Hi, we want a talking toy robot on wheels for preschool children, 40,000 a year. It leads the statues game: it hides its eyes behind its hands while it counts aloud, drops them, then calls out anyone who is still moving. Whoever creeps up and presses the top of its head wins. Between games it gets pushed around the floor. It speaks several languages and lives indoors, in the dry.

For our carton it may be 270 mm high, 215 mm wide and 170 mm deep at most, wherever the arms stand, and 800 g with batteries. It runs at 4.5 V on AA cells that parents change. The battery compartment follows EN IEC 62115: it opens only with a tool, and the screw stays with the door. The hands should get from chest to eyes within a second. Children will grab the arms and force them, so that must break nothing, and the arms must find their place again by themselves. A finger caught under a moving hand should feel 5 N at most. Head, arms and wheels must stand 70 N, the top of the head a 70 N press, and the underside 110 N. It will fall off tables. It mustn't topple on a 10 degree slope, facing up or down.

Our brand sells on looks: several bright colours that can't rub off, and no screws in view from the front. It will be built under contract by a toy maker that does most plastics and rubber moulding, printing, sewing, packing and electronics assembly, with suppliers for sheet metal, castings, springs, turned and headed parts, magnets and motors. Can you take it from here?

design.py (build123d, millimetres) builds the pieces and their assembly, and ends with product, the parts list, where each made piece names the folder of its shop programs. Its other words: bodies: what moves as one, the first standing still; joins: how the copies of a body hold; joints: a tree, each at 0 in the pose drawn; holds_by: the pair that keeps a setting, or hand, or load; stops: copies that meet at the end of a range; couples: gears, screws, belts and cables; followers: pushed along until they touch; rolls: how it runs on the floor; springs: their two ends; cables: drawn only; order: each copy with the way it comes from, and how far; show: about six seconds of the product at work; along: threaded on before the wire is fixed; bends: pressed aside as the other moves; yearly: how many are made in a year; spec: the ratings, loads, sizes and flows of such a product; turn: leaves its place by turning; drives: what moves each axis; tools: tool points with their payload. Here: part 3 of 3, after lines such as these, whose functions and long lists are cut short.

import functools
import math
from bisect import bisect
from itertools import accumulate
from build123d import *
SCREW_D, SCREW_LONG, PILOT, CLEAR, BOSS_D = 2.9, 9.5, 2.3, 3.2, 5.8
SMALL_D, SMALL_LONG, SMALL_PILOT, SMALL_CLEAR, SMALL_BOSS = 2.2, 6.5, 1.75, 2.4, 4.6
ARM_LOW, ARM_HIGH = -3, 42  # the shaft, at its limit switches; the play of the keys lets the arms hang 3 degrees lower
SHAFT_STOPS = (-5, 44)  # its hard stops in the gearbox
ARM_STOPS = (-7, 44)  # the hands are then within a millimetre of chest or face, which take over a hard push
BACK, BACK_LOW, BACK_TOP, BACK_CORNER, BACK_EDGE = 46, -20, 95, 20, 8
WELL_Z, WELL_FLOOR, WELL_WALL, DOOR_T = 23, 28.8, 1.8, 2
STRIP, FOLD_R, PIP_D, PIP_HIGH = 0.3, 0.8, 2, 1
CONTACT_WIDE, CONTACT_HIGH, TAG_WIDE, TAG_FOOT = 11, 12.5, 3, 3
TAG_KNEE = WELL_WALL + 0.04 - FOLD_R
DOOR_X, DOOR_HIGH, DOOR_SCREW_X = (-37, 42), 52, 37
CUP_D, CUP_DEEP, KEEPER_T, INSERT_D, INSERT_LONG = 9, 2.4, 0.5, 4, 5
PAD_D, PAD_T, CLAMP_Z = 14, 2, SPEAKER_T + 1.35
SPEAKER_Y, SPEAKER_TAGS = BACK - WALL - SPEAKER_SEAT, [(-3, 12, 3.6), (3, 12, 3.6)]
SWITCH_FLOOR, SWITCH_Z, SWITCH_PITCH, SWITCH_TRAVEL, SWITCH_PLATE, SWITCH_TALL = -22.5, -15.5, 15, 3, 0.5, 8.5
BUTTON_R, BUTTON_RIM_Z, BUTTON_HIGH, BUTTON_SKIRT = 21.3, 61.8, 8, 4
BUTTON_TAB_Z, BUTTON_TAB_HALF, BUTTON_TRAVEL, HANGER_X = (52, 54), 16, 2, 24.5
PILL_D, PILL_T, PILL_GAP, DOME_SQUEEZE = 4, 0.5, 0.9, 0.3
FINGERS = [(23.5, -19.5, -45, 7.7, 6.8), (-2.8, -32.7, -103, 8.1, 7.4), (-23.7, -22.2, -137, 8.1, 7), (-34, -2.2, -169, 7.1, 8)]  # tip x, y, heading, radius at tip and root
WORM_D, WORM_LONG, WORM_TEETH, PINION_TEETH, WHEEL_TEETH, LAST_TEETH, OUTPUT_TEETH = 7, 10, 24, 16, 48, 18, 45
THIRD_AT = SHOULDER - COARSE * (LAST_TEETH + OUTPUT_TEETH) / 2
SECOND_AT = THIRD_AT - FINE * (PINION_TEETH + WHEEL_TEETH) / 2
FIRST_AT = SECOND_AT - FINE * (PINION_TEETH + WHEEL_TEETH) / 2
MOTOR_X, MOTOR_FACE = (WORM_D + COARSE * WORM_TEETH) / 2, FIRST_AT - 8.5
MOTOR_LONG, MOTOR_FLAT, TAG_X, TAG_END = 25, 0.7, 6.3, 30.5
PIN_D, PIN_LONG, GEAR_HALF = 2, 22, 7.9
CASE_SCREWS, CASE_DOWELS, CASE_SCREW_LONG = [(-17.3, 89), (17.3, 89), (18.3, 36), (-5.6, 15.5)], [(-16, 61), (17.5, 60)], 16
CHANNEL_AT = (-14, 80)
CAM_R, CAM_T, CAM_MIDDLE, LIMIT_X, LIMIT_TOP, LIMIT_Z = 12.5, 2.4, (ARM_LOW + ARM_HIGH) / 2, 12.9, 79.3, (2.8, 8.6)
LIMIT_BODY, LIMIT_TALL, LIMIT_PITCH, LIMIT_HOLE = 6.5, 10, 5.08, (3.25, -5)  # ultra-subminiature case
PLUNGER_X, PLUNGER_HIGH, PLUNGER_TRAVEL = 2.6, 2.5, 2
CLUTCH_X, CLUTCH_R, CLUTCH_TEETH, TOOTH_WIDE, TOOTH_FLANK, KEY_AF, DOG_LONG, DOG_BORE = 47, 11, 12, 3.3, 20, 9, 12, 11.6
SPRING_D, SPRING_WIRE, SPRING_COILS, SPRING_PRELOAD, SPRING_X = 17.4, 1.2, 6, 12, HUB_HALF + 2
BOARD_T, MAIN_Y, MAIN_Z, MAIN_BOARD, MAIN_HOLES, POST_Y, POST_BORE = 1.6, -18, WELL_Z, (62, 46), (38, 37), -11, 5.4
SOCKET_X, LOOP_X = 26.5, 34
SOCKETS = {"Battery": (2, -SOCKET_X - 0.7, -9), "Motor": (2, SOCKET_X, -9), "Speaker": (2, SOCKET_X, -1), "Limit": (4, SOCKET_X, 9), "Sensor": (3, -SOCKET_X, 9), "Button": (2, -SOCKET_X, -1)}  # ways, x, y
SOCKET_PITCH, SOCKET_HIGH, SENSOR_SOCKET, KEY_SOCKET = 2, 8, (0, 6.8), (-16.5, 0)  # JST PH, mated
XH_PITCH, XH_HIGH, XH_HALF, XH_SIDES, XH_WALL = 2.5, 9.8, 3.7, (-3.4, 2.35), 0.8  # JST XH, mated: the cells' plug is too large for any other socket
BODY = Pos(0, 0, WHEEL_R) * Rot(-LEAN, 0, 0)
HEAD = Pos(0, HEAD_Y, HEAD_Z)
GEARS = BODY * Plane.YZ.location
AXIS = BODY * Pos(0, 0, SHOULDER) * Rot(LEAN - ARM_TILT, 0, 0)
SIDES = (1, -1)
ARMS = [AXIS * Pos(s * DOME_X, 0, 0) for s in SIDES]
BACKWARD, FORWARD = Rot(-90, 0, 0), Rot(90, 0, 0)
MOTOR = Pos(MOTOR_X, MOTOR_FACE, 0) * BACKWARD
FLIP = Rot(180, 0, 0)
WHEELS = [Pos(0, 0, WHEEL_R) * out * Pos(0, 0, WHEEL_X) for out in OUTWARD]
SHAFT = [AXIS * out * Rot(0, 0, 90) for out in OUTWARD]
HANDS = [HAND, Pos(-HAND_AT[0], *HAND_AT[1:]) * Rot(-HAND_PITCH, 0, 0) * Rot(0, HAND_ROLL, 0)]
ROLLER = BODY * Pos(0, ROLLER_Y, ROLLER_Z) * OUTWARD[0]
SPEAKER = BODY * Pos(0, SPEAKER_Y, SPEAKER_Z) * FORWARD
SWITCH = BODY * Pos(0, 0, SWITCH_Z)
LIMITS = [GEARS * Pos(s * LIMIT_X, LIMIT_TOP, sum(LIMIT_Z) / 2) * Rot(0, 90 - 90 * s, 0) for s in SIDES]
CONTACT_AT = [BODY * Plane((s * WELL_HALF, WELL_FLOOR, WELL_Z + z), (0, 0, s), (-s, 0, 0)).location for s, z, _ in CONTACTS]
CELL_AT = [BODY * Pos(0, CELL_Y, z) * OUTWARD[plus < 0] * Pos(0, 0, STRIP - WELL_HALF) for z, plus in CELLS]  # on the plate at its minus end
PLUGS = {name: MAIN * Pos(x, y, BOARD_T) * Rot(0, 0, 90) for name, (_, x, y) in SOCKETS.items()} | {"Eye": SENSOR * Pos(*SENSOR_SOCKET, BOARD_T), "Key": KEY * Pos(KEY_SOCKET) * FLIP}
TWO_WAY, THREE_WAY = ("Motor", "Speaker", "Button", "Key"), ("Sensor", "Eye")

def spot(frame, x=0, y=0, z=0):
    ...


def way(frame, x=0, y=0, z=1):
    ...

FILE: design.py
def copies(name, count, first=1):
    return [f"{name}-{k}" for k in range(first, first + count)]


def put(names, direction=None, travel=30):
    step = {"put": [names] if isinstance(names, str) else names}
    return step | {"from": direction, "travel": travel} if direction else step


def pin(name, k):
    """Where a wire leaves that plug."""
    ways = SOCKETS[name][0] if name in SOCKETS else 2 + (name in THREE_WAY)
    pitch, high = (XH_PITCH, XH_HIGH) if name == "Battery" else (SOCKET_PITCH, SOCKET_HIGH)
    return PLUGS[name] * Pos(pitch * (k - (ways - 1) / 2), 0, high)


def wire(colour, start, end, *between):
    """A 28 AWG wire between two terminals, each a frame whose z points out along the wire."""
    points = [spot(start), *between, spot(end)]
    ways = [way(start), *([round(v, 3) for v in (Vector(q) - Vector(p)).normalized()] for p, q in zip(points, points[2:])), way(end, z=-1)]
    return {"d": 0.9, "finish": f"{colour} plastic", "through": [["body", p, w] for p, w in zip(points, ways)]}


def loop(name, k):
    """From behind the main board, a wire comes round its edge to that plug."""
    x, y, z = (BODY.inverse() * pin(name, k)).position
    out = math.copysign(LOOP_X, x)
    return [spot(BODY, out, MAIN_Y + 2, z), spot(BODY, out, y + 1, z), spot(BODY, (out + x) / 2, y - 3.5, z)]


def channel(k, aside):
    """The head's wires pass the shaft between two ribs of the gearbox."""
    return [spot(BODY, 1.2 * k - 15, CHANNEL_AT[0] + aside, CHANNEL_AT[1] + z) for z in (-10, 6, 28)]


def made(name, material, finish, **more):
    return {name: {"folder": name.lower().replace(" ", "_"), "material": material, "finish": finish, **more}}


def bought(name, what, **more):
    return {name: {"bought": what, **more}}


LIME, TEAL, PINK, WHITE, IVORY, GREY = (f"{c} plastic" for c in ("#b5cc18", "#0e8fa8", "#d6356c", "#f2f2f2", "#ece6d2", "#4a4d52"))
UP, DOWN, FORE, AFT, LEFT, RIGHT = [0, 0, 1], [0, 0, -1], [0, -1, 0], [0, 1, 0], [1, 0, 0], [-1, 0, 0]
CHEST_WAY, BACK_WAY, SEAM_UP, SEAM_DOWN = way(BODY, 0, -1, 0), way(BODY, 0, 1, 0), way(BODY), way(BODY, z=-1)
BOTH = [(0, "left", "Left", LEFT, RIGHT), (1, "right", "Right", RIGHT, LEFT)]  # index, names, outward, inward
STAGES = [("third gear", "shoulders", -OUTPUT_TEETH / LAST_TEETH, "Third gear-1", "Output gear-1", THIRD_AT),
          ("second gear", "third gear", -WHEEL_TEETH / PINION_TEETH, "Second gear-1", "Third gear-1", SECOND_AT),
          ("worm wheel", "second gear", -WHEEL_TEETH / PINION_TEETH, "Worm wheel-1", "Second gear-1", FIRST_AT)]
SPRUNG = list(zip(copies("Cell spring", 3), ("Bridge contact-2", "Bridge contact-1", "End contact-2")))
PLUS_TAG, MINUS_TAG = (at * Pos(0, -TAG_KNEE - FOLD_R - STRIP, TAG_FOOT) * FORWARD for at in CONTACT_AT[::3])
MOTOR_UNIT, LIMIT_UNIT, SWITCH_UNIT = "130 DC motor with D shaft 4.5 V 1.5 W 6000 rpm", "long-stroke subminiature limit switch 0.1 A 30 V", "slide switch with mounting ears 2 A 30 V"

product = {
    "name": "Smart Robot 1 2 3",
    "yearly": 40000,
    "pieces": {k: v for entry in [
        *(made(name, "ABS", TEAL) for name in ("Body rear", "Body front", "Base plate", "Battery door", "Top button")),
        *(made(name, "ABS", LIME) for name in ("Helmet rear", "Helmet front", "Tyre")),
        *(made(name, "ABS", PINK) for name in ("Ear disc", "Hub cap")),
        *(made(name, "ABS", WHITE) for name in ("Face panel", "Wheel disc", "Wheel cone", "Switch cap")),
        *(made(f"{side} arm", "PP", WHITE) for side in ("Left", "Right")),
        *(made(name, "ABS", GREY) for name in ("Gearbox case", "Gearbox lid", "Speaker clamp")),
        *(made(name, "acetal (POM)", WHITE) for name in ("Worm", "Second gear", "Output gear", "Clutch dog", "Shoulder hub", "Tail roller")),
        *(made(name, "PA6", IVORY) for name in ("Worm wheel", "Third gear", "Clutch sleeve", "Clutch crown")),
        *(made(name, "FR4", "green plastic") for name in ("Main board", "Sensor board", "Button board")),
        *(made(name, "steel DC01", "nickel", set=True) for name in ("End contact", "Bridge contact")),
        made("Chest disc", "PC", "#d9d9d9 plastic"),
        made("Contact dome", "silicone", "grey rubber"),
        *(made(name, "cold-heading steel C10C", "zinc steel") for name in ("Stub axle", "Roller pin")),
        made("Cross shaft", "free-cutting steel 11SMnPb30", "steel"),
        made("Clutch spring", "spring steel", "steel"),
        made("Cell spring", "spring steel", "nickel"),
        *(bought(f"{name} screw", f"TAPPING {SCREW_D}x{SCREW_LONG}") for name in ("Body", "Head", "Arm", "Mount", "Wheel")),
        bought("Lug screw", f"washer-head screw for plastics {SCREW_D} x {SCREW_LONG}", finish="zinc steel", material="steel", grams=0.9,
               threads=[{"male": True, "d": SCREW_D, "pitch": -1.1, "from": [0, 0, 0], "to": [0, 0, -SCREW_LONG]}]),
        *(bought(f"{name} screw", f"TAPPING {SMALL_D}x{SMALL_LONG}") for name in ("Board", "Sensor", "Chest", "Clamp", "Switch")),
        bought("Case screw", f"TAPPING {SMALL_D}x{CASE_SCREW_LONG}"),
        bought("Door screw", "ISO7045 M3x8"),
        bought("Screw keeper", "nylon retaining washer for M3", finish=IVORY, material="PA6", grams=0.02),
        bought("Door insert", f"INSERT M3x{INSERT_LONG}"),
        bought("Gear pin", f"ISO2338 {PIN_D}x{PIN_LONG}"),
        bought("E-clip", "DIN6799 3.2"),
        bought("Cell", "CELL AA"),
        bought("Motor", MOTOR_UNIT, finish="zinc steel", material="steel", grams=16.5),
        bought("Motor shaft", MOTOR_UNIT, finish="steel", material="steel", grams=0.8),
        bought("Capacitor", "ceramic capacitor 100 nF 50 V", finish="#c8862c plastic", material="ceramic", grams=0.2),
        bought("Limit switch", LIMIT_UNIT, finish="black plastic", material="PA6", grams=0.6),
        bought("Limit plunger", LIMIT_UNIT, finish="red plastic", material="PA6", grams=0.02),
        bought("Main switch", SWITCH_UNIT, finish="nickel", material="steel", grams=1),
        bought("Switch slider", SWITCH_UNIT, finish="black plastic", material="PA6", grams=0.15),
        bought("Speaker", "loudspeaker 36 mm 8 ohm 0.5 W", finish="zinc steel", material="steel", grams=9),
        bought("Speaker pad", f"self-adhesive foam pad {PAD_D} x {PAD_T}", finish="black rubber", material="foam", grams=0.03),
        bought("Carbon pill", f"conductive rubber contact pill {PILL_D} x {PILL_T}", finish="black rubber", material="silicone", grams=0.01),
        bought("Sensor lens", "faceted PIR dome lens 19 mm", finish="#cfd4cc plastic", material="HDPE", grams=0.7),
        bought("Motion sensor", "digital PIR sensor AM312 TO-5 3.3 V", finish="nickel", material="steel", grams=0.8),
        bought("Socket XH", "JST XH header B2B-XH-A 3 A", finish=IVORY, material="PA6", grams=0.3),
        bought("Plug XH", "JST XH plug XHP-2 3 A", finish=WHITE, material="PA6", grams=0.25),
        *(bought(f"Socket {n}-way", f"JST PH header B{n}B-PH-K 2 A", finish=IVORY, material="PA6", grams=0.08 * n) for n in (2, 3, 4)),
        *(bought(f"Plug {n}-way", f"JST PH plug PHR-{n} 2 A", finish=WHITE, material="PA6", grams=0.07 * n) for n in (2, 3, 4)),
    ] for k, v in entry.items()},
    "bodies": {
        "body": [],
        "shaft": ["Cross shaft-1", "Output gear-1", *copies("Clutch sleeve", 2), *copies("E-clip", 2), *copies("Clutch spring", 2)],
        **{f"{side} arm": [f"{Side} arm-1", *(f"{name}-{k + 1}" for name in ("Shoulder hub", "Arm screw", "Clutch crown"))] for k, side, Side, *_ in BOTH},
        **{f"{side} dog": [f"Clutch dog-{k + 1}"] for k, side, *_ in BOTH},
        **{f"{side} wheel": [*(f"{name}-{k + 1}" for name in ("Wheel disc", "Tyre", "Wheel cone", "Hub cap", "Stub axle")), *copies("Wheel screw", 3, 3 * k + 1)] for k, side, *_ in BOTH},
        **{name: [gear] for name, _, _, gear, *_ in STAGES},
        "rotor": ["Motor shaft-1", "Worm-1"],
        "upper limit": ["Limit plunger-1"],
        "lower limit": ["Limit plunger-2"],
        "roller": ["Tail roller-1"],
        "button": ["Top button-1"],
        "slider": ["Switch slider-1", "Switch cap-1"],
    },

    "joins": [
        *(["Cross shaft-1", sleeve, "press"] for sleeve in copies("Clutch sleeve", 2)),
        *([spring, plate, "solder"] for spring, plate in SPRUNG),
        *([f"Stub axle-{k}", f"Wheel disc-{k}", "press"] for k in (1, 2)),
        *([contact, "Body rear-1", "stake"] for contact in copies("End contact", 2) + copies("Bridge contact", 2)),  # their tags are folded over, not upset
        *([f"Limit switch-{k}", "Gearbox lid-1", "press"] for k in (1, 2)),
        ["Worm-1", "Motor shaft-1", "press"], ["Cross shaft-1", "Output gear-1", "press"], ["Roller pin-1", "Body rear-1", "press"],
        ["Door insert-1", "Body rear-1", "press"],  # it is melted in, and its knurl holds it
        ["Switch cap-1", "Switch slider-1", "press"], ["Contact dome-1", "Button board-1", "snap"], ["Contact dome-1", "Carbon pill-1", "overmould"], ["Speaker pad-1", "Speaker clamp-1", "glue"],
        ["Capacitor-1", "Motor-1", "solder"], ["Motion sensor-1", "Sensor board-1", "solder"], ["Socket 3-way-2", "Sensor board-1", "solder"], ["Socket 2-way-4", "Button board-1", "solder"],
        *([name, "Main board-1", "solder"] for name in ("Socket XH-1", *copies("Socket 2-way", 3), "Socket 3-way-1", "Socket 4-way-1")),
        *([f"Plug {kind}-{k + 1}", f"Socket {kind}-{k + 1}", "press"] for kind, count in (("XH", 1), ("2-way", 4), ("3-way", 2), ("4-way", 1)) for k in range(count)),  # held by their friction lock, and pulled by hand
    ],
    "joints": [
        {"name": "shoulders", "type": "hinge", "on": "body", "moves": "shaft", "at": spot(AXIS), "axis": RIGHT, "range": list(SHAFT_STOPS)},
        # These are the slip clutches, which click on by 30 degrees a tooth. The stops are the body's, so this range holds only with the shaft at 0
        *({"name": f"{side} shoulder", "type": "hinge", "on": "shaft", "moves": f"{side} arm", "at": spot(ARMS[k]), "axis": RIGHT, "range": list(ARM_STOPS),
           "holds_by": [f"Clutch dog-{k + 1}", f"Clutch crown-{k + 1}"]} for k, side, *_ in BOTH),
        *({"name": f"{side} dog", "type": "slide", "on": "shaft", "moves": f"{side} dog", "at": spot(SHAFT[k], z=CLUTCH_X), "axis": inward, "range": [0, 1.6]} for k, side, _, _, inward in BOTH),
        *({"name": name, "type": "hinge", "on": "body", "moves": name, "at": spot(GEARS, y=y), "axis": RIGHT} for name, *_, y in STAGES),
        {"name": "motor", "type": "hinge", "on": "body", "moves": "rotor", "at": spot(GEARS * MOTOR), "axis": SEAM_UP},
        *({"name": name, "type": "slide", "on": "body", "moves": name, "at": spot(at, -PLUNGER_X), "axis": SEAM_DOWN, "range": [0, PLUNGER_TRAVEL]} for name, at in zip(("upper limit", "lower limit"), LIMITS)),
        *({"name": f"{side} wheel", "type": "hinge", "on": "body", "moves": f"{side} wheel", "at": spot(WHEELS[k]), "axis": LEFT} for k, side, *_ in BOTH),
        {"name": "tail roller", "type": "hinge", "on": "body", "moves": "roller", "at": spot(ROLLER), "axis": LEFT},
        {"name": "button", "type": "slide", "on": "body", "moves": "button", "at": spot(HEAD, z=BUTTON_RIM_Z), "axis": DOWN, "range": [0, BUTTON_TRAVEL]},
        {"name": "main switch", "type": "slide", "on": "body", "moves": "slider", "at": spot(SWITCH), "axis": LEFT, "range": [0, SWITCH_TRAVEL], "holds_by": ["Switch slider-1", "Main switch-1"]},
    ],
    "stops": [
        *({"joint": "shoulders", "at": at, "between": ["Output gear-1", "Gearbox lid-1"]} for at in SHAFT_STOPS),
        *({"joint": f"{side} shoulder", "at": at, "between": [f"Shoulder hub-{k + 1}", "Body rear-1"]} for k, side, *_ in BOTH for at in ARM_STOPS),
        *({"joint": "button", "at": at, "between": ["Top button-1", "Helmet rear-1"]} for at in (0, BUTTON_TRAVEL)),
        *({"joint": "main switch", "at": at, "between": ["Switch slider-1", "Main switch-1"]} for at in (0, SWITCH_TRAVEL)),
    ],
    "couples": [
        *({"follows": name, "drive": drive, "ratio": ratio, "between": [gear, mate]} for name, drive, ratio, gear, mate, _ in STAGES),
        {"follows": "motor", "drive": "worm wheel", "ratio": WORM_TEETH, "between": ["Worm-1", "Worm wheel-1"]},
    ],
    "followers": [
        *({"joint": f"{side} dog", "between": [f"Clutch dog-{k + 1}", f"Clutch crown-{k + 1}"], "toward": -1} for k, side, *_ in BOTH),
        *({"joint": name, "between": [f"Limit plunger-{k + 1}", "Output gear-1"], "toward": -1} for k, name in enumerate(("upper limit", "lower limit"))),
    ],
    "springs": [{"copy": f"Clutch spring-{k + 1}", "from": ["shaft", spot(SHAFT[k], z=SPRING_X)], "to": [f"{side} dog", spot(SHAFT[k], z=CLUTCH_X - DOG_LONG)]} for k, side, *_ in BOTH],
    "bends": [["Contact dome-1", "Top button-1"]],
    "rolls": {"along": FORE, "wheels": [["left wheel", "Tyre-1"], ["right wheel", "Tyre-2"], ["tail roller", "Tail roller-1"]]},
    # 540:1 at 25 % efficiency, from 1 mN m at 6000 rpm and 4.5 mN m at stall. Gears, splines and clutch teeth are greased; the clutches slip before the motor stalls, and the worm holds the pose.
    "drives": [{"joint": "shoulders", "by": ["Motor-1", "Motor shaft-1"], "rated": 0.13, "peak": 0.6, "speed": 67, "brake": False}],
    "tools": [{"on": f"{Side} arm-1", "at": spot(HANDS[k], SIDES[k] * FINGERS[1][0], FINGERS[1][1] - FINGERS[1][3]), "payload_kg": 0} for k, _, Side, *_ in BOTH],
    # Rails: three AA cells give 4.5 V, 1.2 A at most (a start while it speaks), through the main switch, the Battery plug (the only JST XH), a MOSFET against reversal
    #   and a resettable fuse that holds 1.1 A. The main switch is the stop: it cuts everything.
    #   Behind a Schottky diode and 470 uF, which bridge the motor's start, an MCP1700 makes 2.8 V, 30 mA, for controller, speech memory, lamps and sensor, down to 1.15 V a cell.
    # Motor, 0.3 A running and 0.9 A stalled: a bridge of four 4 A MOSFETs, whose two gate drivers interlock each leg, Motor plug. Speaker, 0.25 A: one MOSFET, Speaker plug.
    #   At a limit switch the bridge shorts the motor, which takes nothing from the cells and stops the shaft short of its hard stop; without one the controller gives up after 2 s.
    #   The controller's program and the speech are loaded through the test pads, and are no part of this design.
    # Limit switches, common and open contact: two controller inputs, Limit plug. PIR sensor: 2.8 V and one input, Sensor plug. Top button: one input, Button plug.
    "cables": [
        wire("red", PLUS_TAG, SWITCH * Pos(0, 0, SWITCH_TALL), spot(BODY, 27, 13, -1), spot(BODY, 16, -3, -4.5), spot(BODY, 4, -3, -1.5)),
        wire("red", SWITCH * Pos(-3, 0, SWITCH_TALL), pin("Battery", 1), spot(BODY, -7, 0, -2.5), spot(BODY, -21, 0, -3.5), spot(BODY, -32, -4, 6), *loop("Battery", 1)),
        wire("black", MINUS_TAG, pin("Battery", 0), spot(BODY, -31, 17, 34), spot(BODY, -37, 0, 18), *loop("Battery", 0)),
        *(wire(colour, GEARS * MOTOR * Pos(s * TAG_X, 0, -TAG_END) * FLIP, pin("Motor", k), spot(BODY, 5, MOTOR_X + s * 5.5, -8), spot(BODY, 19, MOTOR_X / 2 + s * 2, -7),
               spot(BODY, 31, s - 1, 5 + 2 * k), *loop("Motor", k))
          for k, (s, colour) in enumerate(((-1, "orange"), (1, "brown")))),
        *(wire("white", SPEAKER * Pos(SPEAKER_TAGS[k]), pin("Speaker", k), spot(BODY, 14, 29, 77 + 1.5 * k), spot(BODY, 30 + 1.4 * k, 13, 68), spot(BODY, 34, 5 - 1.5 * k, 34), *loop("Speaker", k))
          for k in (0, 1)),
        *(wire("yellow", LIMITS[k // 2] * Pos(t * LIMIT_PITCH, -LIMIT_TALL, 0) * FORWARD, pin("Limit", 3 - k), spot(BODY, 9.8, y, LIMIT_TOP - 14), spot(BODY, 20, 0.8 * y, 62),
               spot(BODY, 30, 1.4 * k - 6, 47), *loop("Limit", 3 - k))
          for k, t in enumerate((0, -1, -1, 0)) for y in [(LIMIT_X + t * LIMIT_PITCH) * SIDES[k // 2]]),
        # The head's leads are long enough to be plugged in while their boards are held in front of the helmet.
        *(wire(colour, pin("Sensor", k), pin("Eye", k), *loop("Sensor", k)[::-1], spot(BODY, -31, -6 - 1.4 * k, 44), *channel(k, -0.6),
               *(spot(HEAD, x + 1.4 * k, y, z) for x, y, z in ((2, 26, -18), (20, 0, -22), (24, -22, -2), (20, 8, 14), (2, 2, 33))))
          for k, colour in enumerate(("red", "green", "black"))),
        *(wire("blue", pin("Button", k), pin("Key", k), *loop("Button", k)[::-1], spot(BODY, -31, -2 - 1.4 * k, 40), *channel(k, 0.6),
               *(spot(HEAD, x + 1.4 * k, y, z) for x, y, z in ((-22, 26, -10), (-16, -8, -18), (-22, -18, 4), (-17, -2, 18))))
          for k in (0, 1)),
    ],
    "order": [
        {"group": "motor", "steps": [put(["Motor-1", "Motor shaft-1"]), put("Worm-1", SEAM_UP, 12), put("Capacitor-1", SEAM_DOWN, 8)]},
        {"group": "lid", "steps": [put("Gearbox lid-1"), *(put([f"Limit switch-{k}", f"Limit plunger-{k}"], RIGHT, 15) for k in (1, 2))]},
        {"group": "shaft", "steps": [put("Cross shaft-1"), put("Clutch sleeve-1", LEFT, 50)]},
        {"group": "drive", "steps": [
            put("Gearbox case-1"), put(copies("Gear pin", 3), LEFT),
            *(put(name, LEFT, 35) for name in ("Output gear-1", "Third gear-1", "Worm wheel-1", "Second gear-1", "@motor", "@lid")),
            put(copies("Case screw", 4), LEFT), put("@shaft", LEFT, 80), put("Clutch sleeve-2", RIGHT, 50),
            *(step for k, _, _, out, _ in BOTH for step in (*(put(f"{name}-{k + 1}", out, 50) for name in ("Clutch spring", "Clutch dog", "Clutch crown")),
                                                              put(f"E-clip-{k + 1}", way(SHAFT[k], -1, 0, 0), 15), put(f"Shoulder hub-{k + 1}", out, 15))),
        ]},
        *({"group": f"{side} wheel", "steps": [put(f"Wheel disc-{k + 1}"), put(f"Stub axle-{k + 1}", inward, 25), *(put(f"{name}-{k + 1}", out) for name in ("Tyre", "Wheel cone", "Hub cap")),
                                                 put(copies("Wheel screw", 3, 3 * k + 1), inward, 35)]} for k, side, _, out, inward in BOTH),
        {"group": "base", "steps": [put("Base plate-1"), put("Switch cap-1", SEAM_UP), put(["Main switch-1", "Switch slider-1"], SEAM_UP), put(copies("Switch screw", 2), SEAM_UP)]},
        {"group": "main board", "steps": [put("Main board-1"), put(["Socket XH-1", *copies("Socket 2-way", 3), "Socket 3-way-1", "Socket 4-way-1"], CHEST_WAY, 12)]},
        {"group": "front", "steps": [put("Body front-1"), put("Chest disc-1", CHEST_WAY), put(copies("Chest screw", 2), BACK_WAY, 55)]},
        *({"group": f"contact {k + 1}", "steps": [put(plate), put(spring, way(at), 10)]} for k, ((spring, plate), at) in enumerate(zip(SPRUNG, CELL_AT))),
        {"group": "sensor", "steps": [put("Sensor board-1"), put("Motion sensor-1", FORE, 10), put("Socket 3-way-2", AFT, 10)]},
        {"group": "helmet front", "steps": [put("Helmet front-1"), put("Sensor lens-1", AFT, 45), put("@sensor", AFT, 35), put(copies("Sensor screw", 2), AFT, 35), put("Plug 3-way-2", AFT)]},
        {"group": "dome", "steps": [put("Contact dome-1"), put("Carbon pill-1", DOWN, 5)]},  # the two are joined in the mould
        {"group": "clamp", "steps": [put("Speaker clamp-1"), put("Speaker pad-1", BACK_WAY, 5)]},
        {"group": "key", "steps": [put("Button board-1"), put("Socket 2-way-4", DOWN, 10), put("@dome", UP, 10), put("Plug 2-way-4", DOWN, 12)]},
        put("Body rear-1"), put("End contact-1", BACK_WAY), *(put(f"@contact {k}", BACK_WAY) for k in (1, 2, 3)), put("Door insert-1", BACK_WAY, 15),
        put("Tail roller-1", BACK_WAY, 20), put("Roller pin-1", LEFT, 20),
        put("Speaker-1", CHEST_WAY, 70), put("@clamp", CHEST_WAY, 70), put(copies("Clamp screw", 2), CHEST_WAY, 70),
        put("@drive", CHEST_WAY, 60), put(copies("Mount screw", 4), CHEST_WAY, 60),
        put("@base", CHEST_WAY, 50), put("@left wheel", CHEST_WAY, 15), put("@right wheel", CHEST_WAY, 15),
        put("@main board", CHEST_WAY, 40), put(copies("Board screw", 4), CHEST_WAY, 40), put(["Plug XH-1", *copies("Plug 2-way", 3), "Plug 3-way-1", "Plug 4-way-1"], CHEST_WAY),
        put("@front", CHEST_WAY, 80), put(copies("Body screw", 6), BACK_WAY, 80),
        put("Helmet rear-1", AFT, 90), put(copies("Lug screw", 2), FORE, 70),
        put(copies("Ear disc", 2), FORE, 50), put("@key", FORE, 45), put("Top button-1", FORE, 45),
        put("@helmet front", FORE, 90), put("Face panel-1", FORE, 50), put(copies("Head screw", 4), AFT, 90),
        *(put(f"{Side} arm-1", out, 20) for _, _, Side, out, _ in BOTH), put(copies("Arm screw", 2), way(AXIS, 0, 1, 0), 30),
        put(copies("Cell", 3), BACK_WAY),
        put("Screw keeper-1", BACK_WAY, 10),  # it is pushed on the screw under the door, and the three go in as one
        put("Battery door-1", BACK_WAY) | {"turn": {"at": spot(BODY, DOOR_X[0] - 0.2, BACK, WELL_Z), "axis": SEAM_UP, "angle": 60}},
        put("Door screw-1", BACK_WAY, 15),
    ],
    "show": [
        {"move": {"button": BUTTON_TRAVEL}, "seconds": 0.3}, {"move": {"button": 0}, "seconds": 0.3}, {"light": True, "seconds": 0.3},
        {"move": {"shoulders": ARM_HIGH}, "seconds": 0.8}, {"move": {"shoulders": ARM_LOW}, "seconds": 0.8},
        {"move": {"shoulders": ARM_HIGH}, "seconds": 0.8}, {"move": {"shoulders": 0}, "seconds": 0.7},
        {"move": {"left shoulder": 30}, "seconds": 0.6}, {"move": {"left shoulder": 0}, "seconds": 0.5}, {"move": {"roll": 80}, "seconds": 1.2},
    ],
    "spec": {"grams": 680, "volts": 4.5, "size": [None, None, 245],
             "loads": [{"joint": "button", "newtons": 70}, {"joint": "shoulders", "newton_metres": 0.2},
                       *({"on": name, "newtons": 70, "way": LEFT} for name in ("Left arm-1", "Tyre-1")),
                       {"on": "Base plate-1", "newtons": 110, "way": SEAM_UP}, {"on": "Helmet front-1", "newtons": 70, "way": AFT}]},
}
